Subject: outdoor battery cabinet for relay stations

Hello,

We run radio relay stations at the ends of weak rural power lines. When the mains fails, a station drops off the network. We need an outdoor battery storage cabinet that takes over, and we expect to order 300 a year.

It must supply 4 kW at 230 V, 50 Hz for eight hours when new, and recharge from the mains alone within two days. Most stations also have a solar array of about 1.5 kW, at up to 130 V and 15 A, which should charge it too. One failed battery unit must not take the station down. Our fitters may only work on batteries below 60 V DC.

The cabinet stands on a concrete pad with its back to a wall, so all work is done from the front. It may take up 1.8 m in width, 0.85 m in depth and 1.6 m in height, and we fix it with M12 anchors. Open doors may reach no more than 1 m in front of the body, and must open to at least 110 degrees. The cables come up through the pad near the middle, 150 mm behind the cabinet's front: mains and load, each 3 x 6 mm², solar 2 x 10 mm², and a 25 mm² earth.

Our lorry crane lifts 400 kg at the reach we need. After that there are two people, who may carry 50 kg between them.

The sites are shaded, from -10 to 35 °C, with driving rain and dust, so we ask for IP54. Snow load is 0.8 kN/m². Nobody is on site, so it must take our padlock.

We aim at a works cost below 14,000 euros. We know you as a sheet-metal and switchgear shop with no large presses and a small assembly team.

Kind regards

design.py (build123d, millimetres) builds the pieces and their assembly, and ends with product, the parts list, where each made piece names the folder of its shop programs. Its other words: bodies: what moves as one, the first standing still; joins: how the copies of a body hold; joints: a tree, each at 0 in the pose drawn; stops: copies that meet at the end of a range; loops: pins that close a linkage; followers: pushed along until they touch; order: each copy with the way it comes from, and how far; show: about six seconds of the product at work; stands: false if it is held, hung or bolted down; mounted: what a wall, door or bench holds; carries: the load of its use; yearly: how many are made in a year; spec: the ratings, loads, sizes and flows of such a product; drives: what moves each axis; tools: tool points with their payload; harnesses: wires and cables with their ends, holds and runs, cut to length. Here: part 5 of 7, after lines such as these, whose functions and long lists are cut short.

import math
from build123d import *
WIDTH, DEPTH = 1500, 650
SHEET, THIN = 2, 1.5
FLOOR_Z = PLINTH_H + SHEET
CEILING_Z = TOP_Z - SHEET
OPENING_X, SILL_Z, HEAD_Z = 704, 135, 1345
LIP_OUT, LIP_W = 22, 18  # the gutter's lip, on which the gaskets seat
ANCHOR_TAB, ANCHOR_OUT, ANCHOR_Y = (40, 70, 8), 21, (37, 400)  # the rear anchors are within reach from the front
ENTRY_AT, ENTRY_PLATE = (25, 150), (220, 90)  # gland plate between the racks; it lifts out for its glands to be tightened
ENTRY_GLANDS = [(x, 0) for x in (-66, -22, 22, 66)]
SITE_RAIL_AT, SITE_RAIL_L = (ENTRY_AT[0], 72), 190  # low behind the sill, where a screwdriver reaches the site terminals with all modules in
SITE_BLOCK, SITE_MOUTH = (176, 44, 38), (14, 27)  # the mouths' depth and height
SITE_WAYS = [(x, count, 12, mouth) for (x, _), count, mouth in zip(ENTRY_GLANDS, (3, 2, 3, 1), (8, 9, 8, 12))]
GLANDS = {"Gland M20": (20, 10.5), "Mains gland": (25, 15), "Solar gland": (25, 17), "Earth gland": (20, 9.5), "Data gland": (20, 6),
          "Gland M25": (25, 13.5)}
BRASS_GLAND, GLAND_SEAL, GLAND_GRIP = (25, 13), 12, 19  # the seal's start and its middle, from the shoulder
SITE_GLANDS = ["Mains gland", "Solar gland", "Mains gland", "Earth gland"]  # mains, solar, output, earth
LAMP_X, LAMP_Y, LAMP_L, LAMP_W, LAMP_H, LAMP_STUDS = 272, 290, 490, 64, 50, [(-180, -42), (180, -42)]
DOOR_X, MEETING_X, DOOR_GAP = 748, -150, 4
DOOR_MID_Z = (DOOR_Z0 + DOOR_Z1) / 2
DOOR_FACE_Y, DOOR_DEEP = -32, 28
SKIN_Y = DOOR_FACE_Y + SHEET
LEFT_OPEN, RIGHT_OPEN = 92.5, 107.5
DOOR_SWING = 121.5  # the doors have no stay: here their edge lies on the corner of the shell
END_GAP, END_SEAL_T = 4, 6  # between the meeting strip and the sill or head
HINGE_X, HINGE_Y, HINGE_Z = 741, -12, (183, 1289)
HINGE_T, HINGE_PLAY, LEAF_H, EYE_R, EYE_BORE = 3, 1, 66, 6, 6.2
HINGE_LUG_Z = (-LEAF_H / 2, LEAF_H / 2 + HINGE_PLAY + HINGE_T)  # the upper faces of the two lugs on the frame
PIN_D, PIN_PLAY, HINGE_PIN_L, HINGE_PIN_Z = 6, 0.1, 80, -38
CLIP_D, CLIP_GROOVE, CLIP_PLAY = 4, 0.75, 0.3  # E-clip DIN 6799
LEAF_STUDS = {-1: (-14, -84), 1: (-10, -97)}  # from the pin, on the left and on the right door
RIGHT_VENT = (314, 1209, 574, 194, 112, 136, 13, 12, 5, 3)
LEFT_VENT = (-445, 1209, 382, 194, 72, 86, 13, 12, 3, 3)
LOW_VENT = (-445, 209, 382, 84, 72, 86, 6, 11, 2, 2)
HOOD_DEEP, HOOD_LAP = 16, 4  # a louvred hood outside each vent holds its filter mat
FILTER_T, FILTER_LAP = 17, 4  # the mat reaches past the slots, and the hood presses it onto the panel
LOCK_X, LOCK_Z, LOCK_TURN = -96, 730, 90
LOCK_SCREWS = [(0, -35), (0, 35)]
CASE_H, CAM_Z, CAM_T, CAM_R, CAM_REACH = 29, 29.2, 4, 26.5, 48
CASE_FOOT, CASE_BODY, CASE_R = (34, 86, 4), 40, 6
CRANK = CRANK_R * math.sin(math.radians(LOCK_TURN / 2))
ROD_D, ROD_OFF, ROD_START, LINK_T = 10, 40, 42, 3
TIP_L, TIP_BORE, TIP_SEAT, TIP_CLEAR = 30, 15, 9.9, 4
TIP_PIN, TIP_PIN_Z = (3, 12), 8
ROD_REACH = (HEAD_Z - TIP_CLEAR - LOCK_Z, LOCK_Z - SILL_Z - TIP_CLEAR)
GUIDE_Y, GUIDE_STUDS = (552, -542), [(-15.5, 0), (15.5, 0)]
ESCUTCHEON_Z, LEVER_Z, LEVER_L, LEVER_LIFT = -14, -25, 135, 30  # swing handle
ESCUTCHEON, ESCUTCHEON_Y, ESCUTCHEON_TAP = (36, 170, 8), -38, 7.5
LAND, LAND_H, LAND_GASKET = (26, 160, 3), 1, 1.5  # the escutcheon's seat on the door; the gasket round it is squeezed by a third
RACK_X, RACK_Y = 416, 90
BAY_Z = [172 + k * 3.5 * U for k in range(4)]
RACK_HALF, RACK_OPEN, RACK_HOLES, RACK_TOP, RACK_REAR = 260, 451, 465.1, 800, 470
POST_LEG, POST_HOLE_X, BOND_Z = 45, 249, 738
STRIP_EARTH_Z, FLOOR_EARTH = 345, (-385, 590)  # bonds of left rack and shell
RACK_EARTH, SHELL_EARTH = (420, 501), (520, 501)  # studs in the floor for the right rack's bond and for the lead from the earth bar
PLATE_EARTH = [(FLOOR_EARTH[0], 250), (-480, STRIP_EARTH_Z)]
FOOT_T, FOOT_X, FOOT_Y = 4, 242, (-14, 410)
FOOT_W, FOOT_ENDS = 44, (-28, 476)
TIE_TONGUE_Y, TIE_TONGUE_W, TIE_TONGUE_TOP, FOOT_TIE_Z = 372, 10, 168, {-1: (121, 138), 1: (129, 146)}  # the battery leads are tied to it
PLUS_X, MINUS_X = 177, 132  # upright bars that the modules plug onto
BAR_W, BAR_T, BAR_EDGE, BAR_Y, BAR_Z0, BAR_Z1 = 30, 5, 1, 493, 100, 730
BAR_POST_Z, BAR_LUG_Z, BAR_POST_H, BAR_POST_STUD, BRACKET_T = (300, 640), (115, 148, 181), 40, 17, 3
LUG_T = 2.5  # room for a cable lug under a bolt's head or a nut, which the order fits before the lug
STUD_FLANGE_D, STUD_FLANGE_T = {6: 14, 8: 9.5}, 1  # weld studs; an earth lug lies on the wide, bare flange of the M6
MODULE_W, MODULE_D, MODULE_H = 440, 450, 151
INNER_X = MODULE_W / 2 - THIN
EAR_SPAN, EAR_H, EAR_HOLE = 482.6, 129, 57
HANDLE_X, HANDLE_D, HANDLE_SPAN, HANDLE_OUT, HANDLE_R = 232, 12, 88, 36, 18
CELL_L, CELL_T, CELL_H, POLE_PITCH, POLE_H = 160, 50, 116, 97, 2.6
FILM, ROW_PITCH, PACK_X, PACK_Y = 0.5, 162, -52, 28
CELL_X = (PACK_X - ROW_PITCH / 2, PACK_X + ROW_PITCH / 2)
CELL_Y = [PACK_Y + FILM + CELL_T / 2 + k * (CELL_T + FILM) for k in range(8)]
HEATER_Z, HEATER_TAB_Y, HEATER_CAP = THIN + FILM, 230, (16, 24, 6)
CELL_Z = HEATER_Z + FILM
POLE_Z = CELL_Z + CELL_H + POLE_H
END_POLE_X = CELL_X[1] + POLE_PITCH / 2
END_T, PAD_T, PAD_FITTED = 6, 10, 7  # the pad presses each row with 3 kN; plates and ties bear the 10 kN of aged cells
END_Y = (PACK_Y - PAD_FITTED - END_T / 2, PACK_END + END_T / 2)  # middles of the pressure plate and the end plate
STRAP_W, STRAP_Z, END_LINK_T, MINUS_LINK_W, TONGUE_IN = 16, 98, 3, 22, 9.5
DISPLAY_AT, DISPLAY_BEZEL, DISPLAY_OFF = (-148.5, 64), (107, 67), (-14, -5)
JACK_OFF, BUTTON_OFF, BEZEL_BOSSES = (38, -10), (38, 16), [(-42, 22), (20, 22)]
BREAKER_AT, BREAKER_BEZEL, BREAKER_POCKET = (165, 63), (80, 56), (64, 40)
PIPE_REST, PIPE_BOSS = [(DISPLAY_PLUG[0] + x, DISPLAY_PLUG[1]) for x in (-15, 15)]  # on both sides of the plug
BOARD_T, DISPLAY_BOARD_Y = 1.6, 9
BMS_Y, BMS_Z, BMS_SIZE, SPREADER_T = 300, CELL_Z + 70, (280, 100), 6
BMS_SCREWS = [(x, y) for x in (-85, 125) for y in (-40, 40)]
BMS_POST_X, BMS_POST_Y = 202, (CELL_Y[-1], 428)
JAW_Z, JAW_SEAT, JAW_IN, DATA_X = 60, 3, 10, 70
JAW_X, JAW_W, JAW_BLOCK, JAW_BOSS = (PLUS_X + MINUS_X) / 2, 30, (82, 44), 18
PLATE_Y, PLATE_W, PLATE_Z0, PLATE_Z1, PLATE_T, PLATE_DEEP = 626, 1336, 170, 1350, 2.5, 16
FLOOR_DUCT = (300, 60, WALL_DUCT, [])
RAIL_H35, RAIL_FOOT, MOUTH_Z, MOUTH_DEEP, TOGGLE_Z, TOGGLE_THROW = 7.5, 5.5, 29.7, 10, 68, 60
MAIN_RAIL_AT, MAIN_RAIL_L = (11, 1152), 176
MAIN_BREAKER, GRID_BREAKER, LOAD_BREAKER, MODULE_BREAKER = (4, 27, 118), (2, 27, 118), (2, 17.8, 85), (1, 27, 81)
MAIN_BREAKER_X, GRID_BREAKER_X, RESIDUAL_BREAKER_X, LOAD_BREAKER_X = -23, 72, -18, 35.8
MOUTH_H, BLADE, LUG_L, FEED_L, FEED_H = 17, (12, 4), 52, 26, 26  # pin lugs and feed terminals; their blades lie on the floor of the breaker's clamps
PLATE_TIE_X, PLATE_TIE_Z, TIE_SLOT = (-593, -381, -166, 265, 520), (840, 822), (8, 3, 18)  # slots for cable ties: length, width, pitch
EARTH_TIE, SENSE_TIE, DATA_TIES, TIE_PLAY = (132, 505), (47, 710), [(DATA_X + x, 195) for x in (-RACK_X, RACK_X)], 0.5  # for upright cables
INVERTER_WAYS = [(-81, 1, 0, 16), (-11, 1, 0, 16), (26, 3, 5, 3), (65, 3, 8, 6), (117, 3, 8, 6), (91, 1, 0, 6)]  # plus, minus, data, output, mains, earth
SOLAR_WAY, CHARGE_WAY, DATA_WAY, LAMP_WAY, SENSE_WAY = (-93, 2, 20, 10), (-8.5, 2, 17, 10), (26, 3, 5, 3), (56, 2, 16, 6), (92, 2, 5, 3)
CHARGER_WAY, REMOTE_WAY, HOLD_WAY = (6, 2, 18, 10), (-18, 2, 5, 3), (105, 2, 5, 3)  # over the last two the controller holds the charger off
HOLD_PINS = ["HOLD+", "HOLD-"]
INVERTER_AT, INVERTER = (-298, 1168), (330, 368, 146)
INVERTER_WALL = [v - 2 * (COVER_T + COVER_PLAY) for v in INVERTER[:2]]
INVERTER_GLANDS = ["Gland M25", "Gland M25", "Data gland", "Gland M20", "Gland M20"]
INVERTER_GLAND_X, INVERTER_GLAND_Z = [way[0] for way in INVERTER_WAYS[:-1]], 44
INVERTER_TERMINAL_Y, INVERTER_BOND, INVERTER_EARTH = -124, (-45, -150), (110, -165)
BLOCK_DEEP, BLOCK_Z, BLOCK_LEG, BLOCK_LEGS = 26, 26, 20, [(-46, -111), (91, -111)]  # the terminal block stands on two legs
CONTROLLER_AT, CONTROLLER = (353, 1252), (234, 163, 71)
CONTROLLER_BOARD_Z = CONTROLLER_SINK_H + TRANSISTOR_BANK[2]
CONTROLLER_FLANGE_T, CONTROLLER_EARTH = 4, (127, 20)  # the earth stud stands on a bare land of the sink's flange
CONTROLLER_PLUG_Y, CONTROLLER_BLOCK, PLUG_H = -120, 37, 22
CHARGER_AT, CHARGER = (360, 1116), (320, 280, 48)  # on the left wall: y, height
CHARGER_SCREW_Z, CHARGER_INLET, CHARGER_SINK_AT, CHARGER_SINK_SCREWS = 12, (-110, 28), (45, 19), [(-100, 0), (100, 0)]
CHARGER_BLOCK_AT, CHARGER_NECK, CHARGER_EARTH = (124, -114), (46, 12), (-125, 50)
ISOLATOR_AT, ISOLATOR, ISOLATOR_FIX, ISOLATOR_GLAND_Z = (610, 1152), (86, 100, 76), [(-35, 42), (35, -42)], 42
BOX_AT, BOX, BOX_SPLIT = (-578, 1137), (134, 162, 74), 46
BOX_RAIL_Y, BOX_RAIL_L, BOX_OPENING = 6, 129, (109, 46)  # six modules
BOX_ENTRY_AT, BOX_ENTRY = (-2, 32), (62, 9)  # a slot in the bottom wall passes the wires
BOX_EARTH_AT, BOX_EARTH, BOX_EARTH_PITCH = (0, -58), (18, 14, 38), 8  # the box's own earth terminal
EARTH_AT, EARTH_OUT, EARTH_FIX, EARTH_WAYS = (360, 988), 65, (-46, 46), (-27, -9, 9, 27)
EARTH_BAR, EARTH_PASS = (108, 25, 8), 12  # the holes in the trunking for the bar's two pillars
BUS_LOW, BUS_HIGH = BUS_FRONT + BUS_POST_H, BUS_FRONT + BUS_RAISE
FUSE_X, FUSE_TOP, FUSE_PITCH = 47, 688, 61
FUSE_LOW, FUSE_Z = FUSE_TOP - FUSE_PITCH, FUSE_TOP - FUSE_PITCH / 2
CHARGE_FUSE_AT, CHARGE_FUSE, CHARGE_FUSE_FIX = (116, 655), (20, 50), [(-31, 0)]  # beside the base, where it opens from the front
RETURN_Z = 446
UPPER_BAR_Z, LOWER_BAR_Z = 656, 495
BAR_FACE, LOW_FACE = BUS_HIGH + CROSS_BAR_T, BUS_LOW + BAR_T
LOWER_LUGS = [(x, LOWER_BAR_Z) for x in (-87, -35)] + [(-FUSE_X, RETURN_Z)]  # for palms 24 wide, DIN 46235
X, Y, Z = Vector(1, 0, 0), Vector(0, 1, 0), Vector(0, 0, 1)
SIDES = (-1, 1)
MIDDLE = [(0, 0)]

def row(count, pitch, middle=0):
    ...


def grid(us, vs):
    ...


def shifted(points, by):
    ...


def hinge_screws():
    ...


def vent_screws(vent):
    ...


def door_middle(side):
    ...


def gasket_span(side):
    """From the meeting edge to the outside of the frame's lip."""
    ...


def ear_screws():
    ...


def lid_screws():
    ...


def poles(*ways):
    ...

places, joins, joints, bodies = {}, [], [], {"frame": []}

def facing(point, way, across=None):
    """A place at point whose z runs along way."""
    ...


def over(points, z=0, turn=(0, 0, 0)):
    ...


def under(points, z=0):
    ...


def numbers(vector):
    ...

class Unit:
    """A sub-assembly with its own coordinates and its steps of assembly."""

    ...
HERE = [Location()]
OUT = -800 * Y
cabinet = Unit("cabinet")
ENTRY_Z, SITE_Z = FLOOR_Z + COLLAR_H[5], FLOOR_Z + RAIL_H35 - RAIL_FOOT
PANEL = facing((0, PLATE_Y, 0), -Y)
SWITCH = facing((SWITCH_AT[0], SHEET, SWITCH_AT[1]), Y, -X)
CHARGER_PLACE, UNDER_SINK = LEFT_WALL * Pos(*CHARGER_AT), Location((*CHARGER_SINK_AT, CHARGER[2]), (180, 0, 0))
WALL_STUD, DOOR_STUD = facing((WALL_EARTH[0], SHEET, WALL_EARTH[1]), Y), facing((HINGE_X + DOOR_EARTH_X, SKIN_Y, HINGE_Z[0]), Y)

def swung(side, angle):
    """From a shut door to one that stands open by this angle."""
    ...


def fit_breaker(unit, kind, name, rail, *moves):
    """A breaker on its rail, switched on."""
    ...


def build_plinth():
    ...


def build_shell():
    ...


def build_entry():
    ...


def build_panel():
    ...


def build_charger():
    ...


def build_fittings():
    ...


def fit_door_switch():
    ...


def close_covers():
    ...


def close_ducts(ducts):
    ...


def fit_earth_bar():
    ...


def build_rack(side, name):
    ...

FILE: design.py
def build_module_front(module, number):
    front = module.aside(f"module front {number}")
    panel = front.put("Module front")
    face = front.within(facing((0, 0, 0), -Y))
    face.put("Display bezel", over([DISPLAY_AT]), snap=panel)
    face.put("Breaker bezel", over([BREAKER_AT]), snap=panel)
    face.put("Light pipe", HERE, -40 * Z, glue=panel)
    display = face.aside(f"display board {number}")
    board = display.put("Display board", over(MIDDLE, -DISPLAY_BOARD_Y - BOARD_T))
    for piece, off in (("Module display", DISPLAY_OFF), ("Data jack", JACK_OFF), ("Power button", BUTTON_OFF)):
        display.put(piece, over(shifted([off], DISPLAY_AT), -DISPLAY_BOARD_Y), solder=board)
    face.take(display, -50 * Z)
    face.drive("Tapping screw 2.9x9.5", under(shifted(BEZEL_BOSSES, DISPLAY_AT), -DISPLAY_BOARD_Y - BOARD_T))
    face.drive("Tapping screw 2.9x8", under([PIPE_BOSS], -DISPLAY_BOARD_Y - BOARD_T))
    module.take(front, -60 * Y)


def build_module(place, number):
    module = cabinet.aside(f"module {number}", place)
    above, top = 160 * Z, CELL_Z + CELL_H
    tray = module.put("Module tray")
    module.put("End plate", [Pos(PACK_X, END_Y[1])], above, weld=tray)
    breaker_place = facing((BREAKER_AT[0], CELL_Y[0] + MOUTH_Z, BREAKER_AT[1]), -Y, Z)
    rail = module.put("Module rail", [breaker_place * Pos(40 + THIN - BREAKER_AT[1], 0, RAIL_FOOT - RAIL_H35)], above, weld=tray)
    module.drive("Data plug", [facing((DATA_X, MODULE_D, JAW_Z), Y)], snap=tray)

    wall = module.within(facing((INNER_X, BMS_Y, BMS_Z), -X, -Y))
    wall.put("Heat spreader")
    wall.put("Thermal pad", over(MIDDLE, SPREADER_T))
    management = module.aside(f"management board {number}")
    board = management.put("Management board", [facing((INNER_X - SPREADER_T - FILM, BMS_Y, BMS_Z), -X, -Y)])
    management.put("Board terminal", over(MIDDLE, POLE_Z), -20 * X, solder=board)
    wall.take(management, 60 * Z)
    wall.drive("Pan screw M3x10", over(BMS_SCREWS, SPREADER_T + FILM + BOARD_T))

    liner = module.put("Pack liner", [Pos(PACK_X, 0)], above, glue=tray)
    module.put("Cell heater", [Pos(PACK_X, 0, HEATER_Z)], above, glue=liner)
    switch = module.aside(f"breaker and strap {number}")
    fit_breaker(switch.within(breaker_place), "Module", f"module breaker {number}", rail, -30 * Y)
    tongues = switch.put("Breaker tongue", [Pos(0, CELL_Y[0], BREAKER_AT[1])], -30 * X) + switch.put("Plus strap", HERE, 60 * X)
    joins.extend([f"Module breaker-{number}", tongue, "clamp"] for tongue in tongues)
    switch.put("Heater fuse", [Pos(PLUS_X, HEATER_TAB_Y, STRAP_Z - SHEET)], -30 * Z, weld=tongues[1:])
    module.take(switch, above)
    stack = module.aside(f"cell stack {number}")  # set down against the end plate, with the tray open in front
    left, right = (stack.put("Cell", [Location((x, y, CELL_Z), (0, 0, 180 * k)) for k, y in enumerate(CELL_Y)], above) for x in CELL_X)
    stack.put("Cell separator", [Pos(PACK_X, CELL_Y[0], CELL_Z)], above, glue=left[::4])
    stack.put("Cross link", over(grid([PACK_X], CELL_Y), POLE_Z), weld=left + right)
    between = [(a + b) / 2 for a, b in zip(CELL_Y, CELL_Y[1:])]
    stack.put("Row link", over(grid([CELL_X[0] - POLE_PITCH / 2], between[::2]), POLE_Z, (0, 0, 90)), weld=left[::2] + left[1::2])
    stack.put("Row link", over(grid([END_POLE_X], between[1::2]), POLE_Z, (0, 0, 90)), weld=right[1:-1:2] + right[2::2])
    stack.put("Minus link", over([(0, CELL_Y[-1])], POLE_Z), weld=right[-1:])
    module.take(stack, above)
    module.put("Plus link", over([(0, CELL_Y[0])], POLE_Z), weld=right[:1])
    frame = module.aside(f"clamp frame {number}")
    plate = frame.put("Pressure plate", [Pos(PACK_X, END_Y[0])])
    frame.put("Hold-down bar", over(grid(CELL_X, [0]), top), weld=plate)
    frame.drive("Pressure pad", [facing((PACK_X, PACK_Y - PAD_FITTED, CELL_Z + CELL_H / 2), Y)], glue=plate)
    module.take(frame, above)
    module.drive("Button screw M3x8", over(grid(CELL_X, END_Y[1:]), top + SHEET) + under([(PACK_X, END_Y[0])]))  # these only keep the tabs in their slots
    module.drive("Jaw block", [facing((JAW_X, MODULE_D, JAW_Z), Y)])
    module.drive("Tapping screw 2.9x9.5", [facing((JAW_X, MODULE_D - THIN, JAW_Z), -Y)], 25, [above])
    module.put("Minus strap", HERE, above)
    module.drive("Washer bolt M6x12", [Pos(BMS_POST_X, y, POLE_Z + t) for y, t in zip(BMS_POST_Y, (END_LINK_T, SHEET))])
    seats = [facing((x, MODULE_D, JAW_Z), Y) for x in (PLUS_X, MINUS_X)]
    pins = module.drive("Contact pin", seats, stake=[f"{sign} strap-{number}" for sign in ("Plus", "Minus")])
    module.drive("Contact jaw", [seat * Pos(0, 0, JAW_SEAT) for seat in seats], 50, stake=pins)  # a yoke squeezes both heads; the breaker is open

    build_module_front(module, number)
    for s in SIDES:
        ear = module.aside(f"ear {2 * number + (s - 1) // 2}", Location((0, 0, MODULE_H / 2), (0, 90 - 90 * s, 0)))
        ear.put("Module handle", [Pos(HANDLE_X, 0)], -20 * Y, weld=ear.put("Rack ear"))
        module.take(ear, 30 * s * X)
        module.drive("Button screw M4x8", [facing((s * (MODULE_W / 2 + SHEET), y, z), s * X) for y, z in ear_screws()])
    module.put("Module lid")
    module.drive("Pan screw M3x6", lid_screws())

    bay = cabinet.within(place)
    ear_holes = grid(row(2, RACK_HOLES), row(2, 2 * EAR_HOLE, MODULE_H / 2))
    post = 2 * (number > len(BAY_Z)) + 1
    bay.drive("Cage nut", [facing((x, 2 * SHEET, z), Y) for x, z in ear_holes], 2.5,
              clamp=[f"{hand} post-{post}" for hand in ("Left", "Left", "Right", "Right")])
    cabinet.take(module, OUT)
    bay.drive("Pan screw M6x12", [facing((x, 0, z), -Y) for x, z in ear_holes])


def build_lock(door, leaf):
    lock = door.within(facing((LOCK_X, SKIN_Y, LOCK_Z), Y, -X))
    lock.clinch("Stud M4x12", [p for y in GUIDE_Y for p in shifted(GUIDE_STUDS, (0, y))], leaf)
    handle = lock.within(Rot(0, 0, -LOCK_TURN), "lock")
    escutcheon, spindle = lock.place("Escutcheon"), handle.place("Lock spindle")
    lever = handle.place("Lock lever", [Location((0, 0, LEVER_Z), (LEVER_LIFT, 0, 0))], "lever")
    lock.step(escutcheon + lock.place("Escutcheon gasket", over([(0, ESCUTCHEON_Y)], -SHEET - LAND_H)) + spindle + lever, -60 * Z)
    lock.put("Lock case")
    lock.drive("Pan screw M5x12", over(LOCK_SCREWS, CASE_FOOT[2]))
    cam = lock.aside("cam", body="lock")
    cranks = [(CRANK, -CRANK), (-CRANK, CRANK)]
    cam.put("Crank pin", over(cranks), press=cam.put("Lock cam", over(MIDDLE, CAM_Z)))
    lock.take(cam, 30 * Z)
    lock.drive("Cam screw", over(MIDDLE, CAM_Z + CAM_T), body="lock")
    lock.hinge("lock", (0, 0, 0), Z, range=[0, LOCK_TURN], holds_by=spindle + escutcheon)
    handle.hinge("lever", (0, 0, LEVER_Z), X, range=[-LEVER_LIFT, 0], after={"lock": LOCK_TURN}, holds_by=spindle + lever)
    for k, kind in enumerate(("Upper", "Lower")):
        name = f"{kind.lower()} rod"
        bolt = lock.aside(name, Location((0, 0, ROD_OFF), (0, 0, 180 * k)), name)
        bar = bolt.put(f"{kind} rod", [facing((0, ROD_START, 0), Y)], 30 * Y, weld=bolt.put("Rod link"))
        bolt.put("Rod guide", [Pos(0, abs(GUIDE_Y[k]), -ROD_OFF)], 70 * Y, body=door.body)
        bolt.drive("Rod tip", [facing((0, ROD_REACH[k] - TIP_L, 0), Y)], press=bar)
        bolt.drive("Tip pin", [facing((-TIP_PIN[1] / 2, ROD_REACH[k] - TIP_L + TIP_PIN_Z, 0), X)], press=bar)
        lock.take(bolt, 50 * Z)
        lock.drive("Nut M4", over(shifted(GUIDE_STUDS, (0, GUIDE_Y[k])), 4), 15)
        lock.hinge(name, (*cranks[k], ROD_OFF), Z, "lock")
        loops.append({"between": [name, door.body], "type": "slot", "at": lock.point(0, GUIDE_Y[k], ROD_OFF), "axis": lock.way(Z), "along": lock.way(Y)})
    lock.put("E-clip", over(cranks, ROD_OFF + LINK_T / 2 + CLIP_PLAY), -12 * X, body="lock")


def build_door(side, name, angle, vents):
    axis = Pos(side * HINGE_X, HINGE_Y)
    door = cabinet.aside(name, swung(side, angle), name)
    hand, hinges = name.split()[0].capitalize(), [axis * Location((0, 0, z), (0, 90 - 90 * side, 0)) for z in HINGE_Z]
    leaf = door.put(name.capitalize(), [facing((door_middle(side), DOOR_FACE_Y, DOOR_MID_Z), Y, -X)])
    panels = {kind: door.within(facing((vent[0], SKIN_Y, vent[1]), Y, -X)) for kind, vent in vents.items()}
    for kind, unit in panels.items():
        unit.put(f"{kind} hood", over(MIDDLE, -SHEET - HOOD_DEEP), -40 * Z, weld=leaf)
    studs = [place * facing((x, SKIN_Y - HINGE_Y, 0), Y) for place in hinges for x in LEAF_STUDS[side]]
    door.put("Stud M5x12", [stud * Pos(0, 0, -SHEET) for stud in studs], -18 * Y, press=leaf)
    if side < 0:
        strip = door.put("Meeting strip", HERE, 40 * Y, weld=leaf)
        door.put("End seal", [Pos(MEETING_X, 0, z) for z in (SILL_Z + END_GAP - END_SEAL_T, HEAD_Z - END_GAP)], 40 * Y, glue=strip)
    else:
        door.put("Earth stud", [DOOR_STUD * Pos(0, 0, -SHEET)], -22 * Y, press=leaf)
        build_lock(door, leaf)
    for k, z in enumerate(HINGE_Z):  # each hinge is pinned on the bench, in a jig that sets its lugs
        unit = door.aside(f"{name} hinge {k + 1}")
        unit.put(f"{hand} hinge leaf", [hinges[k]])
        fixed = Unit(unit.name, axis * Pos(0, 0, z), steps=unit.steps)
        lugs = fixed.put(f"{hand} hinge lug", [Pos(0, 0, lug) for lug in HINGE_LUG_Z], 30 * Y)
        fixed.put("Hinge pin", over(MIDDLE, HINGE_PIN_Z), 95 * Z, press=lugs)
        door.take(unit, 40 * Y)
    door.drive("Nut M5", [stud * Pos(0, 0, HINGE_T) for stud in studs])
    if side > 0:
        door.drive("Washer nut M6", [DOOR_STUD * Pos(0, 0, HINGE_T + LUG_T)])
    for kind, unit in panels.items():
        unit.put(f"{kind} filter mat", over(MIDDLE, -FILTER_T))
        unit.put(f"{kind} vent")
        unit.drive("Button screw M4x8", over(vent_screws(vents[kind]), THIN))
    uprights = [side * (OPENING_X + LIP_W / 2)] + [MEETING_X + 19] * (side > 0)
    door.drive("Upright gasket", [facing((x, SKIN_Y, (SILL_Z + HEAD_Z) / 2), Y, Z) for x in uprights], 40, glue=leaf)
    across = [facing((sum(gasket_span(side)) / 2, SKIN_Y, z), Y) for z in (SILL_Z - LIP_W / 2, HEAD_Z + LIP_W / 2)]
    door.drive(name.replace("door", "gasket").capitalize(), across, 40, glue=leaf)

    cabinet.take(door, -120 * Y)
    cabinet.drive("Button screw M5x10", [facing((side * x, -HINGE_T, z), -Y) for x, z in hinge_screws()])
    cabinet.hinge(name, (side * HINGE_X, HINGE_Y, DOOR_MID_Z), side * Z, range=[-angle, DOOR_SWING - angle], holds_by="hand")


def anchor():
    spots = grid(row(2, WIDTH + 2 * ANCHOR_OUT), ANCHOR_Y)
    studs = cabinet.drive("Anchor stud", over(spots))
    cabinet.drive("Anchor nut", over(spots, ANCHOR_TAB[2]), 35)
    return studs


lids, loops = [], []
build_plinth()
build_shell()
build_fittings()
build_panel()
build_entry()
fit_door_switch()
build_charger()
close_covers()
close_ducts([lid for lid in lids if lid[0] != "Floor duct"])
fit_earth_bar()
build_rack(-1, "left rack")
build_rack(1, "right rack")
close_ducts([lid for lid in lids if lid[0] == "Floor duct"])
build_door(-1, "left door", LEFT_OPEN, {"Left": LEFT_VENT, "Low": LOW_VENT})
build_door(1, "right door", RIGHT_OPEN, {"Right": RIGHT_VENT})
anchors = anchor()  # the cabinet travels empty: it is anchored and connected, and then loaded
BAYS = [Vector(x, RACK_Y, z) for x, z in grid(row(2, 2 * RACK_X), BAY_Z)]
for count, bay in enumerate(BAYS, 1):
    build_module(Pos(bay), count)


# Wiring
# Bank, 51.2 V, 105 A: modules - jaws - rack bars - paired 70 mm2 leads - central bars - 160 A fuse and shunt - main breaker, poles 1 and 2 - inverter.
# Charge, 57.6 V, 60 A: controller and charger - main breaker, poles 3 and 4 - shunt, and 80 A fuse to the upper bar.
# Solar, 150 V, 20 A: site terminals - rotary isolator - controller, whose relays open both poles on an earth fault.
# Mains, 230 V, 28 A: site terminals - grid breaker - inverter and charger. The controller releases the charger whenever the bank is not full.
# Output, 230 V, 22 A: inverter - distribution box - site terminals. Off the grid, a relay in the inverter bonds its neutral to earth.
# Auxiliary, 48 V, 0.4 A: controller - door switch - lamps. The inverter feeds its own two fans.

harnesses = []
MOUTH_Y = PLATE_Y - RAIL_H35 + RAIL_FOOT - MOUTH_Z
POLE_X = row(4, MAIN_BREAKER[1], MAIN_BREAKER_X)
CHARGE_X = sum(POLE_X[2:]) / 2
INLET_X, INLET_Y = [INVERTER_AT[0] + x for x in INVERTER_GLAND_X], PLATE_Y - INVERTER_GLAND_Z
BOX_DROP_X, BOX_DROP_Y = (-601, -564), PLATE_Y - BOX_ENTRY_AT[1]  # the two bundles under the distribution box

ISOLATOR_X, ISOLATOR_Y = ISOLATOR_AT[0], PLATE_Y - ISOLATOR_GLAND_Z
SITE_X, SITE_WIRE_Z = [ENTRY_AT[0] + x for x, _ in ENTRY_GLANDS], SITE_Z + SITE_MOUTH[1]
# The cabinet's wires from each way of the site terminals: their first bends, their lane along the sill, and their lane under the rack.
SITE_LANES = [([(-47, 26), (-115, 34, 112), (-190, 13, 94)], 13, -575), ([(3, 22), (-45, 27, 94), (-100, 39, 94)], 39, -535),
              ([(47, 14), (0, 10, 93), (-45, 12, 93), (-95, 26, 93)], 26, -555), ([(91, 18), (25, 41, 93), (-55, 42, 93), (-110, 52, 93)], 52, -515)]
SILL_MOUNT_X, FLOOR_MOUNT_Y = (-240, -440), (200, 430)
PLUG_Y = PLATE_Y - CONTROLLER_BOARD_Z - BOARD_T - PLUG_H / 2
inverter, controller, box, charger = map(cabinet.within, (*(PANEL * Pos(*at) for at in (INVERTER_AT, CONTROLLER_AT, BOX_AT)), CHARGER_PLACE))
PANEL_WIRED, RACKS_WIRED, ON_SITE = "@charger", "@right rack", "Anchor nut-1"
DOOR_STRAP_L = 160
LEAD_D, BOND_D = 14, 16
LEAD_Y, BOND_Y = (RACK_Y + TIE_TONGUE_Y + s * (TIE_TONGUE_W + d) / 2 for s, d in zip(SIDES, (LEAD_D, BOND_D)))  # before and behind the tongues


def copy_at(point, piece):
    """The copy of this piece that sits nearest to a point."""
    return min(((place.position - Vector(point)).length, f"{piece}-{k + 1}") for k, place in enumerate(places[piece]))[1]


def end(by, on, at, out, pitch=0, along=X, **more):
    return {"on": on, "by": by, "at": numbers(at), "out": numbers(Vector(out).normalized()), "row": numbers(along),
            **({"pitch": pitch} if pitch else {}), **more}


def ring(at, out, axis, fastener, **more):
    return end("ring " + fastener.split()[-1][:2], copy_at(at, fastener), at, out, along=axis, **more)


def bond_ring(foot, out, axis):
    """A lug on the flange of an earth stud."""
    return ring(Vector(foot) + STUD_FLANGE_T * Vector(axis), out, axis, "Weld stud M6x12")


def bus_ring(spot, out):
    return ring((spot[0], PLATE_Y - BAR_FACE, spot[1]), out, -Y, "Washer bolt M8x16")


def nut_ring(at, out, axis):
    return ring(at + 3 * Vector(out).normalized(), out, axis, "Washer nut M8")


def stud_ring(spot, high, out):
    return nut_ring(Vector(spot[0], PLATE_Y - high, spot[1]), out, -Y)


def rack_ring(side, sign, hole, out=-Y):
    at = Vector(side * RACK_X + (PLUS_X if sign > 0 else MINUS_X) + sign * BAR_T / 2, RACK_Y + BAR_Y, BAR_LUG_Z[hole])
    return nut_ring(at, out, sign * X)


def earth_ring(way):
    return ring((EARTH_AT[0] + EARTH_WAYS[way], PLATE_Y - EARTH_OUT - EARTH_BAR[2], EARTH_AT[1]), -Z, -Y, "Pan screw M6x10", after=RACKS_WIRED)


def pole(piece, x, up, pitch=0):
    """A breaker's own clamp, or the pin lug or feed terminal that stands in it."""
    beyond = LUG_L if piece == "Pin lug" else FEED_L * piece.endswith("terminal") - MOUTH_DEEP
    at = (x, MOUTH_Y, MAIN_RAIL_AT[1] + up * (MAIN_BREAKER[2] / 2 + beyond))
    return end("lead" if piece == "Pin lug" else "ferrule", copy_at(at, piece), at, up * Z, pitch)


def box_poles(kind, modules, up):
    """The clamps of a breaker in the distribution box, so many modules from its middle."""
    (_, pitch, high), middle = LOAD_BREAKER, LOAD_BREAKER_X if kind == "Load" else RESIDUAL_BREAKER_X
    at = (BOX_AT[0] + middle + modules * pitch, MOUTH_Y - SHEET, BOX_AT[1] + BOX_RAIL_Y + up * (high / 2 - MOUTH_DEEP))
    return end("ferrule", f"{kind} breaker-1", at, up * Z, pitch)


def box_earth(side):
    at = box.point(BOX_EARTH_AT[0] + side * BOX_EARTH_PITCH / 2, BOX_EARTH_AT[1] - BOX_EARTH[1] / 2 + MOUTH_DEEP, BOX_ENTRY_AT[1])
    return end("ferrule", "Earth terminal-1", at, -Z)


def into_box(x, clamp=None):
    """A loose wire's way up through the slot of the distribution box, and across to its clamp."""
    low, high = (box.point(x, y - BOX[1] / 2, BOX_ENTRY_AT[1]) for y in (-10, 9))
    return [low] + ([high, numbers(Vector(clamp["at"]) - 22 * Z)] if clamp else [])


def clamps(on, unit, way, y, z, used=slice(None)):
    """The poles of a terminal way, in the coordinates of its unit."""
    xs = poles(way)[used]
    return end("ferrule", on, unit.point(sum(xs) / len(xs), y, z), unit.way(-Y), way[2], unit.way(X))


def inverter_way(way):
    return clamps("Inverter terminals-1", inverter, INVERTER_WAYS[way], INVERTER_TERMINAL_Y + BLOCK_DEEP / 2, INVERTER_GLAND_Z)


def controller_way(piece, way, inside=CONTROLLER_BLOCK / 2, used=slice(None)):
    return clamps(f"{piece}-1", controller, way, CONTROLLER_PLUG_Y + inside, PLATE_Y - PLUG_Y, used)


def controller_poles(piece, way):
    return {name: controller_way(piece, way, used=slice(k, k + 1)) for k, name in enumerate(("minus", "plus"))}


def isolator_way(up):
    return end("ferrule", "Isolator case-1", (ISOLATOR_X, ISOLATOR_Y, ISOLATOR_AT[1] + up * (ISOLATOR[1] / 2 - 22)), up * Z, 7)


def data_socket(number, up):
    """Each socket has two rows of solder cups, in and out."""
    return end("solder", f"Data socket-{number}", BAYS[number - 1] + (DATA_X, RACK_REAR + 8, JAW_Z + 4 * up), Y, 4)


def site(way, side=-1, used=slice(None)):
    """A way of the site terminals: its front, side -1, is wired in the works once the racks are in, and its rear on site."""
    (inside, z), xs = SITE_MOUTH, poles(SITE_WAYS[way])[used]
    at = (SITE_RAIL_AT[0] + sum(xs) / len(xs), SITE_RAIL_AT[1] + side * (SITE_BLOCK[1] / 2 - inside), SITE_Z + z)
    return end("ferrule", "Site terminals-1", at, side * Y, SITE_WAYS[way][2], after=RACKS_WIRED if side < 0 else ON_SITE)


def site_cable(name, way, kind, wires, amps):
    """From its duct in the pad through a floor gland. A sheath ends just above the gland, and the cores go on to the terminals."""
    piece, u, v = SITE_GLANDS[way], SITE_X[way], ENTRY_AT[1]
    d, knee = GLANDS[piece][1], (u, v, SITE_WIRE_Z)
    ends, grip = {"pad": {"by": "open", "at": [u, v, 10], "out": numbers(Z)}, "block": site(way, 1)}, gland(piece, (u, v, ENTRY_Z - GLAND_GRIP))
    if not kind:
        return harness(name, ON_SITE, ends, [run("pad", [grip, knee], "block")], cores("pad", "block", wires, amps))
    ends["sheath"] = {"by": "strip", **fork(numbers((u, v, ENTRY_Z + 8)), Z)}
    inner = [(*wire[:4], amps * (wire[0] != "PE")) for wire in cores("sheath", "block", wires, amps)]
    harness(name, ON_SITE, ends, [run("sheath", [knee], "block")], inner, gland=grip)
    low, middle, high = (point["at"][2] for point in (ends["pad"], grip, ends["sheath"]))
    harnesses[-1]["runs"].append(["pad", middle - low, "gland", high - middle, "sheath"])
    harnesses[-1]["cables"] = [{"kind": kind, "d": d, "from": "pad", "to": "sheath",
                                "cores": [[net, str(k), str(k), wire.split()[2], load] for k, (net, _, _, wire, load) in enumerate(inner, 1)]}]


def from_site(way, x, y, z, d=10):
    """From the site terminals along the sill, clear of the lock's rod, then on the floor under the left rack and into the left duct."""
    (out, *bends), v, u = SITE_LANES[way]
    low = FLOOR_Z + d / 2 + TIE_PLAY
    sill = [{**mount("Floor", (at, v, low), -X), "after": RACKS_WIRED} for at in SILL_MOUNT_X]
    return [(*out, SITE_WIRE_Z), *bends, *sill, (u, v, low), *(mount("Floor", (u, at, low), Y) for at in FLOOR_MOUNT_Y),
            (u - 20, y, z), (x, y, z), fork((x, y, 200), Z)]


def through_floor_duct(y, z):
    left, right = (fork((x, y, z), X) for x in row(2, FLOOR_DUCT[0]))
    return [left, "Floor duct-1", right]


def up_to_inverter(way, y, z):
    x, wall = INLET_X[way], INVERTER_AT[1] - INVERTER_WALL[1] / 2
    return [(x, y, z), (x, INLET_Y, 945), gland(INVERTER_GLANDS[way], (x, INLET_Y, wall - GLAND_GRIP)), (x, INLET_Y, 1000)]


def fork(at, along):
    return {"at": list(at), "along": numbers(along)}


def tie(piece, at, along):
    return {"tie": copy_at(at, piece), **fork(at, along)}


def gland(piece, at):
    return {"by": copy_at(at, piece), **fork(at, Z)}


def isolator_gland(up):
    return gland("Brass gland", (ISOLATOR_X, ISOLATOR_Y, ISOLATOR_AT[1] + up * (ISOLATOR[1] / 2 + GLAND_GRIP)))


def plate_tie(k, level, d):
    """A cable d thick, tied through the slots of the mounting plate."""
    return tie("Mounting plate", (PLATE_TIE_X[k], PLATE_Y - d / 2 - TIE_PLAY, PLATE_TIE_Z[level]), X)


def mount(piece, at, along):
    """A self-adhesive tie mount, where the shell must stay whole."""
    return {"by": "tape", "on": copy_at(at, piece), **fork(at, along)}


def upright_tie(spot, d):
    return tie("Mounting plate", (spot[0], PLATE_Y - d / 2 - TIE_PLAY, spot[1]), Z)


def foot_tie(side, level, y=LEAD_Y):
    """Against one edge of the tongue on a rack's inner foot."""
    return tie("Rack foot", (side * (RACK_X - FOOT_X) - FOOT_W / 2 - 2.5 * FOOT_T, y, FOOT_TIE_Z[side][level]), X)


def bowed(*points, step=30):
    """Points along the even curve in which a heavy lead hangs through these."""
    curve = Spline(*points)
    count = round(curve.length / step)
    return [[round(v, 1) for v in curve @ (k / count)] for k in range(count + 1)]


def run(a, points, b, cover=None):
    """A run that is dressed by hand along points and holds. A name among them is the duct in which that stretch lies.

    Its cover ends at a loose hold, and begins again at the next.
    """
    return {"via": [a, *(p if isinstance(p, (dict, str)) else list(p) for p in points), b], "dressed": True, **({"cover": cover} if cover else {})}


def harness(name, after, ends, runs, wires, **holds):
    """Wires are (net, from, to, size and colour, amps)."""
    stretches = []
    for whole in runs:
        first, *stops, last = whole["via"]
        stretches.append({**whole, "via": [first]})
        for stop in stops:
            if isinstance(stop, dict):
                label, covered = f"hold {len(holds) + 1}", "cover" in stretches[-1]
                if "tie" not in stop and "by" not in stop:
                    covered = not covered
                holds[label] = stop
                stretches[-1]["via"].append(label)
                stretches.append({"via": [label], "dressed": True, **({"cover": whole["cover"]} if covered else {})})
            elif isinstance(stop, str):
                stretches[-1]["in"] = stop
            else:
                stretches[-1]["via"].append(stop)
        stretches[-1]["via"].append(last)
    harnesses.append({"name": name, **({"after": after} if after else {}), "ends": ends, "holds": holds, "runs": stretches,
                      "wires": [list(wire) for wire in wires]})


def cores(a, b, wires, amps):
    """Wires, as (net, size and colour), from pin to like pin."""
    return [(net, f"{a}.{k + 1}", f"{b}.{k + 1}", size, amps) for k, (net, size) in enumerate(wires)]


def parted(a, wires, amps):
    return [(net, f"{a}.{k + 1}", f"{b}.1", size, amps) for k, ((net, size), b) in enumerate(zip(wires, ("minus", "plus")))]


def lead(name, after, a, points, b, wires, amps, cover=None):
    harness(name, after, {"a": a, "b": b}, [run("a", points, "b", cover)], cores("a", "b", wires, amps))


def mains_pair(net):
    return [(f"{net} L", "6 mm2 brown flex 600 V"), (f"{net} N", "6 mm2 blue flex 600 V")]


def loose_cores(a, net, amps):
    """Live, neutral and earth, each to an end of its own."""
    wires = [*mains_pair(net), ("PE", THIN_EARTH)]
    return [(name, f"{a}.{k}", f"{name.split()[-1]}.1", size, amps * (name != "PE")) for k, (name, size) in enumerate(wires, 1)]


def dc_pair(net, size):
    return [(f"{net}-", f"{size} mm2 black flex"), (f"{net}+", f"{size} mm2 red flex")]


HEAVY_RED, HEAVY_BLACK = "70 mm2 red flex", "70 mm2 black flex"
BANK_PLUS, BANK_MINUS, EARTH = [("BANK+", HEAVY_RED)], [("BANK-", HEAVY_BLACK)], [("PE", "25 mm2 green-yellow flex")]
THIN_EARTH = "6 mm2 green-yellow flex"
CAN = [("CAN_GND", "0.5 mm2 brown"), ("CAN_H", "0.5 mm2 green"), ("CAN_L", "0.5 mm2 white")]

# Battery bank
lead("Rack plus A", RACKS_WIRED, bus_ring(LOWER_LUGS[0], (0.05, 0, -1)),
     [*bowed((-85, 549, 450), (-72, 546, 398), (-46, 540, 346), (-25, 530, 285), (-27, 522, 230), (-48, 516, 189), (-82, 508, 165), (-120, 492, 160)),
      (-165, 466, 160), (-192, LEAD_Y, 139), foot_tie(-1, 1), (-246, LEAD_Y, 140)], rack_ring(-1, 1, 1), BANK_PLUS, 53, "ties")
lead("Rack plus B", RACKS_WIRED, bus_ring(LOWER_LUGS[-1], -Z),
     [*bowed((-47, 553, 400), (-38, 556, 346), (-13, 541, 285), (-12, 526, 226), (-36, 516, 178), (-77, 508, 150), (-120, 492, 144)),
      (-161, 466, 144), (-190, LEAD_Y, 122), foot_tie(-1, 0), (-246, LEAD_Y, 120)], rack_ring(-1, 1, 0), BANK_PLUS, 53, "ties")
lead("Rack minus A", RACKS_WIRED, stud_ring((0, RETURN_Z), LOW_FACE, -Z),
     [*bowed((0, 574, 400), (1, 566, 310), (14, 548, 228), (45, 522, 170), (84, 486, 142)), (118, LEAD_Y, 130), foot_tie(1, 0), (539, LEAD_Y, 115)],
     rack_ring(1, -1, 0), BANK_MINUS, 53, "ties")
lead("Rack minus B", RACKS_WIRED, stud_ring((FUSE_X, RETURN_Z), LOW_FACE, (0.15, 0, -1)),
     [*bowed((54, 571, 400), (53, 556, 340), (34, 536, 262), (38, 520, 208), (60, 502, 176), (88, 480, 158)), (120, LEAD_Y, 147), foot_tie(1, 1),
      (539, LEAD_Y, 148)], rack_ring(1, -1, 1), BANK_MINUS, 53, "ties")
for name, sign, wires, (y, z) in (("Plus", 1, BANK_PLUS, (634, 110)), ("Minus", -1, BANK_MINUS, (626, 97))):
    down = (0, y - RACK_Y - BAR_Y, z - BAR_LUG_Z[2])  # both lugs slant down to the tie's lane, which leaves room for barrel and bend
    left, right = (rack_ring(s, sign, 2, down) for s in SIDES)
    (first, second), (last, third) = ([(lug["at"][0] + 7 * sign - s * on, y, z) for on in (0, 70)] for s, lug in zip(SIDES, (left, right)))
    lead(f"{name} tie", RACKS_WIRED, left, [first, *[second] * (sign < 0), *through_floor_duct(y, 116), third, last], right, wires, 53, "sleeve")
FEED_WAY = Vector(-FUSE_X - LOWER_LUGS[1][0], 0, FUSE_LOW - LOWER_BAR_Z)
lead("Fuse feed", RACKS_WIRED, bus_ring(LOWER_LUGS[1], FEED_WAY), [], stud_ring((-FUSE_X, FUSE_LOW), BAR_FACE, -FEED_WAY), BANK_PLUS, 105)
lead("Main plus", PANEL_WIRED, stud_ring((-FUSE_X, FUSE_TOP), BUS_LOW + SHEET, Z),
     [(-47, 572, 770), (-50, 618, 840), *(plate_tie(k, level, 14) for k, level in ((2, 0), (1, 1), (0, 1))), (-640, 610, 824), (-700, 585, 842), "Side duct-1",
      fork((-700, 585, 1260), Z), (-700, 585, 1300), (-640, 585, 1368), (-500, 585, 1368), "Top duct-1", (POLE_X[0], MOUTH_Y, 1376)],
     pole("Pin lug", POLE_X[0], 1), [("FUSED+", HEAVY_RED)], 105, "ties")
lead("Main minus", PANEL_WIRED, stud_ring((FUSE_X, FUSE_TOP), LOW_FACE + LUG_T, Z),  # back to back with the charge feed's lug
     [(47, 569, 795), (90, 600, 840), (180, 618, 840), plate_tie(3, 0, 14), plate_tie(4, 0, 14), (560, 618, 840), (635, 555, 842), (715, 557, 930),
      (741, 557, 1000), mount("Right side", (741, 557, 1060), Z), (741, 557, 1150), (690, 555, 1275), (685, 590, 1350), (610, 610, 1382),
      fork((550, 612, 1382), -X), "Top duct-1", (60, 612, 1382), (POLE_X[1], MOUTH_Y, 1382)],
     pole("Pin lug", POLE_X[1], 1), [("SHUNT-", HEAVY_BLACK)], 105, "ties")
lead("Inverter plus", PANEL_WIRED, pole("Main feed terminal", POLE_X[0], -1),
     [(POLE_X[0], MOUTH_Y, 866), "Cross duct-1", (-160, 580, 866), *up_to_inverter(0, 580, 866)],
     inverter_way(0), [("INVERTER+", HEAVY_RED)], 105)
lead("Inverter minus", PANEL_WIRED, pole("Main feed terminal", POLE_X[1], -1),
     [(POLE_X[1], MOUTH_Y, 960), (POLE_X[1], 604, 866), "Cross duct-1", *up_to_inverter(1, 600, 866)],
     inverter_way(1), [("INVERTER-", HEAVY_BLACK)], 105)

# Charging
fuse_leads = [end("lead", "Charge fuse-1", (CHARGE_FUSE_AT[0], PLATE_Y - CHARGE_FUSE[0] / 2, CHARGE_FUSE_AT[1] + s * CHARGE_FUSE[1] / 2), s * Z) for s in SIDES]
lead("Charge tap", PANEL_WIRED, bus_ring((0, UPPER_BAR_Z), -Z),
     [(4, 548, 595), (55, 548, 562), (108, 565, 572), (CHARGE_FUSE_AT[0], 616, 595)],
     fuse_leads[0], dc_pair("BANK", 25)[1:], 60)
harness("Charge feed", PANEL_WIRED,
        {"shunt": {**stud_ring((FUSE_X, FUSE_TOP), LOW_FACE, X + Z), "on": "Bus post-2"}, "fuse": fuse_leads[1],
         "minus": pole("Pin lug", POLE_X[2], 1), "plus": pole("Pin lug", POLE_X[3], 1)},
        [run("shunt", [(66, 575, 715)], "y"), run("fuse", [(CHARGE_FUSE_AT[0], 616, 705), (64, 592, 750)], "y"),
         run("y", [(66, 594, 822), (180, 616, 822), plate_tie(3, 1, 18), plate_tie(4, 1, 18), (560, 616, 822), (640, 553, 827), (738, 538, 935),
                   mount("Right side", (738, 538, 1020), Z), (738, 538, 1150), (700, 538, 1250), (672, 545, 1295), (665, 590, 1340), (600, 594, 1368),
                   fork((550, 594, 1368), -X), "Top duct-1"], "split", "sleeve"),
         *(run("split", [(x, MOUTH_Y, 1368)], sign) for sign, x in zip(("minus", "plus"), POLE_X[2:]))],
        [("SHUNT-", "shunt.1", "minus.1", "25 mm2 black flex", 60), ("FEED+", "fuse.1", "plus.1", "25 mm2 red flex", 60)],
        y=fork((64, 592, 778), Z), split=fork((60, MOUTH_Y, 1368), -X))
lead("Shunt sense", PANEL_WIRED, end("lead", "Shunt-1", (FUSE_X, PLATE_Y - BUS_LOW, FUSE_Z), Y, 2),
     [(FUSE_X, 621, FUSE_Z), upright_tie(SENSE_TIE, 4), (FUSE_X, 621, 740), (FUSE_X, 608, 820), (FUSE_X, 608, 868), fork((65, 608, 868), X),
      "Cross duct-1", fork((160, 606, 868), X), (178, 606, 868), (178, 606, 980), "Short duct-1", (445, 616, 980), (445, PLUG_Y, 1020)],
     controller_way("Signal terminals", SENSE_WAY, 0), [("SENSE-", "0.5 mm2 black"), ("SENSE+", "0.5 mm2 red")], 0, "red sleeve")
harness("Chargers", PANEL_WIRED,
        {"breaker": pole("Main feed terminal", CHARGE_X, -1, 27), **controller_poles("Battery terminals", CHARGE_WAY),
         "hold": controller_way("Signal terminals", HOLD_WAY, 0),
         **{name: clamps("Charger terminals-1", charger.within(Pos(*CHARGER_BLOCK_AT, CHARGER[2])), way, -11, 15)
            for name, way in (("charger", CHARGER_WAY), ("remote", REMOTE_WAY))}},
        [run("breaker", [], "y", "sleeve"),
         run("y", [(CHARGE_X, 585, 880), (224, 585, 880), (224, 585, 1005), (345, PLUG_Y, 1005)], "split", "ties"), run("split", [], "minus"),
         run("split", [], "plus"), run("split", [(365, 562, 1082), (458, 566, 1095)], "hold"),
         run("y", [(CHARGE_X, 580, 895), (-60, 582, 842), (-200, 598, 840), (-320, 616, 840), plate_tie(1, 0, 18), (-440, 616, 840), (-590, 553, 842),
                   (-680, 495, 880)], "wall", "sleeve"), run("wall", [], "charger"), run("wall", [], "remote")],
        parted("breaker", dc_pair("CHARGE", 25), 40) + cores("breaker", "charger", dc_pair("CHARGE", 25), 20)
        + cores("hold", "remote", [(net, "0.5 mm2 black") for net in HOLD_PINS], 0.01),
        y=fork((CHARGE_X, 588, 935), -Z), split=fork((345, PLUG_Y, 1062), Z), wall=fork((-685, 490, 940), Z))
lead("Solar in", PANEL_WIRED, site(1), [*from_site(1, -700, 620, 122, 13), (-700, 618, 900), (-560, 614, 905),
                                        "Cross duct-1", fork((440, 614, 905), X), (552, 590, 895), (ISOLATOR_X, ISOLATOR_Y, 985), isolator_gland(-1)],
     isolator_way(-1), dc_pair("ARRAY", 10), 20, "sleeve")
harness("Solar to controller", PANEL_WIRED, {"a": isolator_way(1), **controller_poles("Solar terminals", SOLAR_WAY)},
        [run("a", [isolator_gland(1), (ISOLATOR_X, ISOLATOR_Y, 1290), (595, 577, 1380), (521, 577, 1380), "Outer duct-1", (521, 608, 1200), (521, 608, 1000)],
             "y", "sleeve"),
         run("y", [(260, 606, 1000)], "split"), run("split", [], "minus"), run("split", [], "plus")],
        parted("a", dc_pair("SOLAR", 10), 20), y=fork((400, 608, 1000), -X), split=fork((260, 600, 1050), Z))

# Mains and output
lead("Grid in", PANEL_WIRED, site(0, used=slice(2)),
     [*from_site(0, -716, 605, 122), "Side duct-1", fork((-716, 605, 1250), Z), (-716, 605, 1310), (-650, 605, 1384), "Top duct-1",
      (-200, 626, 1384), (GRID_BREAKER_X, 626, 1384), (GRID_BREAKER_X, 604, 1345), (GRID_BREAKER_X, MOUTH_Y, 1300)],
     pole("Grid feed terminal", GRID_BREAKER_X, 1, 27), mains_pair("GRID"), 28, "sleeve")
harness("Mains", PANEL_WIRED,
        {"breaker": pole("Grid breaker", GRID_BREAKER_X, -1, 27), "inverter": inverter_way(4),
         "charger": end("ferrule", "Mains inlet-1", (CHARGER_PLACE * Pos(CHARGER_INLET[0], CHARGER[1] / 2 + 26, CHARGER_INLET[1])).position, Z, 10)},
        [run("breaker", [(GRID_BREAKER_X, MOUTH_Y, 980), (GRID_BREAKER_X, 606, 882), (0, 617, 882)], "y", "white sleeve"),
         run("y", up_to_inverter(4, 600, 882), "inverter", "sleeve"),
         run("y", ["Cross duct-1", fork((-560, 613, 880), -X), (-684, 604, 880), "Side duct-1", fork((-684, 604, 1250), Z),
                   (-684, 604, 1320), (-690, 420, 1350), (-720, 250, 1352)], "charger", "red sleeve")],
        cores("breaker", "inverter", mains_pair("MAINS"), 22) + cores("breaker", "charger", mains_pair("MAINS"), 6)
        + [("PE", "inverter.3", "charger.3", THIN_EARTH, 0)],
        y=fork((-120, 615, 882), -X))
feed = {"L": box_poles("Load", -0.5, -1), "N": box_poles("Load", 0.5, -1), "PE": box_earth(1)}
harness("Inverter output", PANEL_WIRED, {"a": inverter_way(3), **feed},
        [run("a", up_to_inverter(3, 600, 895)[::-1], "y", "red sleeve"), run("y", ["Cross duct-1"], "box"),
         run("box", [(BOX_DROP_X[1], BOX_DROP_Y, 895)], "split", "sleeve"),
         run("split", into_box(13, feed["L"]), "L"), run("split", into_box(22, feed["N"]), "N"), run("split", into_box(4), "PE")],
        loose_cores("a", "OUT", 22), y=fork((-300, 600, 895), -X), box=fork((-510, 600, 895), -X), split=fork((BOX_DROP_X[1], BOX_DROP_Y, 1005), Z))
link = box_poles("Load", 0, 1), box_poles("Residual", 1, 1)
lead("Box link", PANEL_WIRED, link[0], [(*clamp["at"][:2], 1209) for clamp in link], link[1], mains_pair("BOX"), 22)
outlet = {"L": box_poles("Residual", -1.5, -1), "N": box_poles("Residual", -0.5, -1), "PE": box_earth(-1)}
harness("Load out", PANEL_WIRED, {"site": site(2), **outlet},
        [run("site", [*from_site(2, -684, 590, 136, 11), "Side duct-1"], "duct", "sleeve"),
         run("duct", [(-684, 602, 866), (BOX_DROP_X[0], BOX_DROP_Y, 866)], "y", "sleeve"),
         run("y", into_box(-27, outlet["L"]), "L"), run("y", into_box(-16, outlet["N"]), "N"), run("y", into_box(-4), "PE")],
        loose_cores("site", "LOAD", 22), duct=fork((-684, 600, 780), Z), y=fork((BOX_DROP_X[0], BOX_DROP_Y, 973), Z))

# The site's own cables
for name, way, net, amps in (("Grid cable", 0, "GRID", 28), ("Load cable", 2, "LOAD", 22)):
    site_cable(name, way, "3x6 cable", mains_pair(net) + [("PE", THIN_EARTH)], amps)
site_cable("Solar cable", 1, "2x10 cable", dc_pair("ARRAY", 10), 20)
site_cable("Earth cable", 3, None, EARTH, 0)

# Earth. The site terminals link their three earth ways.
lead("Site earth", PANEL_WIRED, site(3), [*from_site(3, -684, 622, 138), (-684, 618, 893), (-560, 613, 893),
                                          "Cross duct-1", fork((280, 614, 893), X), (351, 612, 880), (351, 582, 925), (351, 548, 955)],
     earth_ring(1), EARTH, 0, "sleeve")
# The right rack's bond is as thick as the battery leads that it runs with, and is sheathed black.
lead("Rack bond", RACKS_WIRED, ring((RACK_X - POST_HOLE_X, RACK_Y + SHEET, BOND_Z), (-1, 0, -0.2), -Y, "Washer bolt M6x12", mm2=70),
     [(114, 85, 727), *bowed((108, 160, 698), (107, 300, 655), (120, 480, 622), (131, 600, 585), step=70), (EARTH_TIE[0], 617, 545),
      upright_tie(EARTH_TIE, BOND_D), *bowed((130, 617, 470), (106, 600, 405), (66, 578, 330), (42, 555, 258), (48, 540, 202), (88, 508, 160)), (120, BOND_Y, 147),
      foot_tie(1, 1, BOND_Y), (220, BOND_Y, 142), (330, RACK_EARTH[1], 96)], {**bond_ring((*RACK_EARTH, FLOOR_Z), -X, Z), "mm2": 70}, [("PE", "70 mm2 green-yellow flex")], 0, "shrink")
lead("Shell earth", PANEL_WIRED, {**bond_ring((*SHELL_EARTH, FLOOR_Z), X, Z), "mm2": 25},
     [(615, SHELL_EARTH[1], 93), (620, 608, 130), (700, 608, 130),
      fork((700, 608, 200), Z), "Side duct-2", (700, 608, 872), fork((450, 612, 872), -X), (369, 612, 872), (369, 582, 925), (369, 548, 955)],
     earth_ring(2), EARTH, 0, "sleeve")
lead("Controller earth", "@controller", end("ring M6", "Earth stud-2", controller.point(*CONTROLLER_EARTH, CONTROLLER_FLANGE_T), -Z, along=-Y),
     [(480, 612, 1222), (508, 596, 1206), {**fork((508, 590, 1160), -Z), "after": PANEL_WIRED}, "Outer duct-1", (508, 590, 960), (524, 590, 925),
      (524, 590, 880), {**fork((450, 594, 880), -X), "after": PANEL_WIRED}, (385, 600, 880), (386, 582, 925), (387, 548, 955)],
     earth_ring(3), [("PE", THIN_EARTH)], 0, "sleeve")
BOND = [("PE", "16 mm2 green-yellow flex")]
PLATE_BONDS = [(x, PLATE_Y, z) for x, z in PLATE_EARTH]
lead("Shell bond", RACKS_WIRED, ring(PLATE_BONDS[0], -Z, -Y, "Pan screw M6x10"), [(-385, 612, 195), (-385, 520, 160), (-385, 505, 115), (-385, 540, 95)],
     bond_ring((*FLOOR_EARTH, FLOOR_Z), -Y, Z), BOND, 0)
lead("Left rack bond", RACKS_WIRED, ring(PLATE_BONDS[1], X, -Y, "Pan screw M6x10"), [],
     ring((DATA_X - RACK_X, RACK_Y + RACK_REAR - SHEET, STRIP_EARTH_Z), -X, -Y, "Pan screw M5x8", mm2=16), BOND, 0)
pad = Unit("hinge pad", swung(1, RIGHT_OPEN) * DOOR_STUD)
harness("Door strap", "@right door",
        {"door": end("ring M6", "Earth stud-3", pad.point(0, 0, HINGE_T), pad.way(X - Y), along=pad.way(Z)),
         "wall": end("ring M6", "Earth stud-1", WALL_STUD.position, -X - 0.25 * Z, along=Y)},
        [{"via": ["door", DOOR_STRAP_L, [750, -48, 222], [696, -28, 228], "wall"], "cover": "white sleeve"}], cores("door", "wall", [("PE", THIN_EARTH)], 0))

# Data and lamps
harness("Data", PANEL_WIRED,
        {"inverter": inverter_way(2), "controller": controller_way("Signal terminals", DATA_WAY, 0),
         "rack": data_socket(4, 1)},
        [run("inverter", up_to_inverter(2, 576, 925)[:0:-1], "y", "red sleeve"),
         run("y", [(INLET_X[2], 573, 900), "Cross duct-1", (186, 573, 900), (186, 596, 979), (379, 590, 979)], "controller", "twisted"),
         run("y", [(-290, 590, 885), (-346, 606, 872), (-346, 606, 703)], "rack", "twisted")],
        cores("inverter", "controller", CAN, 0.1) + cores("inverter", "rack", CAN, 0.1), y=fork((INLET_X[2], 578, 922), -Z))
harness("Lamps", PANEL_WIRED,
        {"controller": controller_way("White plug", LAMP_WAY, -7), "switch": end("ferrule", "Door switch-1", (SWITCH * Pos(0, 18, 30)).position, Y, 8),
         **{name: end("ferrule", f"Lamp-{k + 1}", (s * 70, LAMP_Y + LAMP_W / 2, CEILING_Z - 10), Y, 5)
            for k, (s, name) in enumerate(zip(SIDES, ("left", "right")))}},
        [run("controller", [(409, PLUG_Y, 1085), (385, 596, 1020), "Short duct-1", fork((180, 608, 1018), -X), (136, 610, 1018), "Inner duct-1",
                            (136, 576, 1300), (136, 576, 1402), (100, 500, 1402)], "y", "ties"),
         run("y", [(-70, 365, 1400)], "left"), run("y", [(70, 365, 1400)], "right"), run("y", [], "front"),
         run("front", [(0, 110, 1402), (8, 70, 1344)], "switch")],
        [("AUX+", "controller.1", "switch.1", "0.75 mm2 black", 0.4), *[(net, pin, f"{lamp}.{k + 1}", "0.75 mm2 black", 0.2)
         for lamp in ("left", "right") for k, (net, pin) in enumerate((("LAMP+", "switch.2"), ("AUX-", "controller.2")))]],
        **{label: mount("Top", (0, y, CEILING_Z - 4), -Y) for label, y in (("y", 420), ("front", 150))})
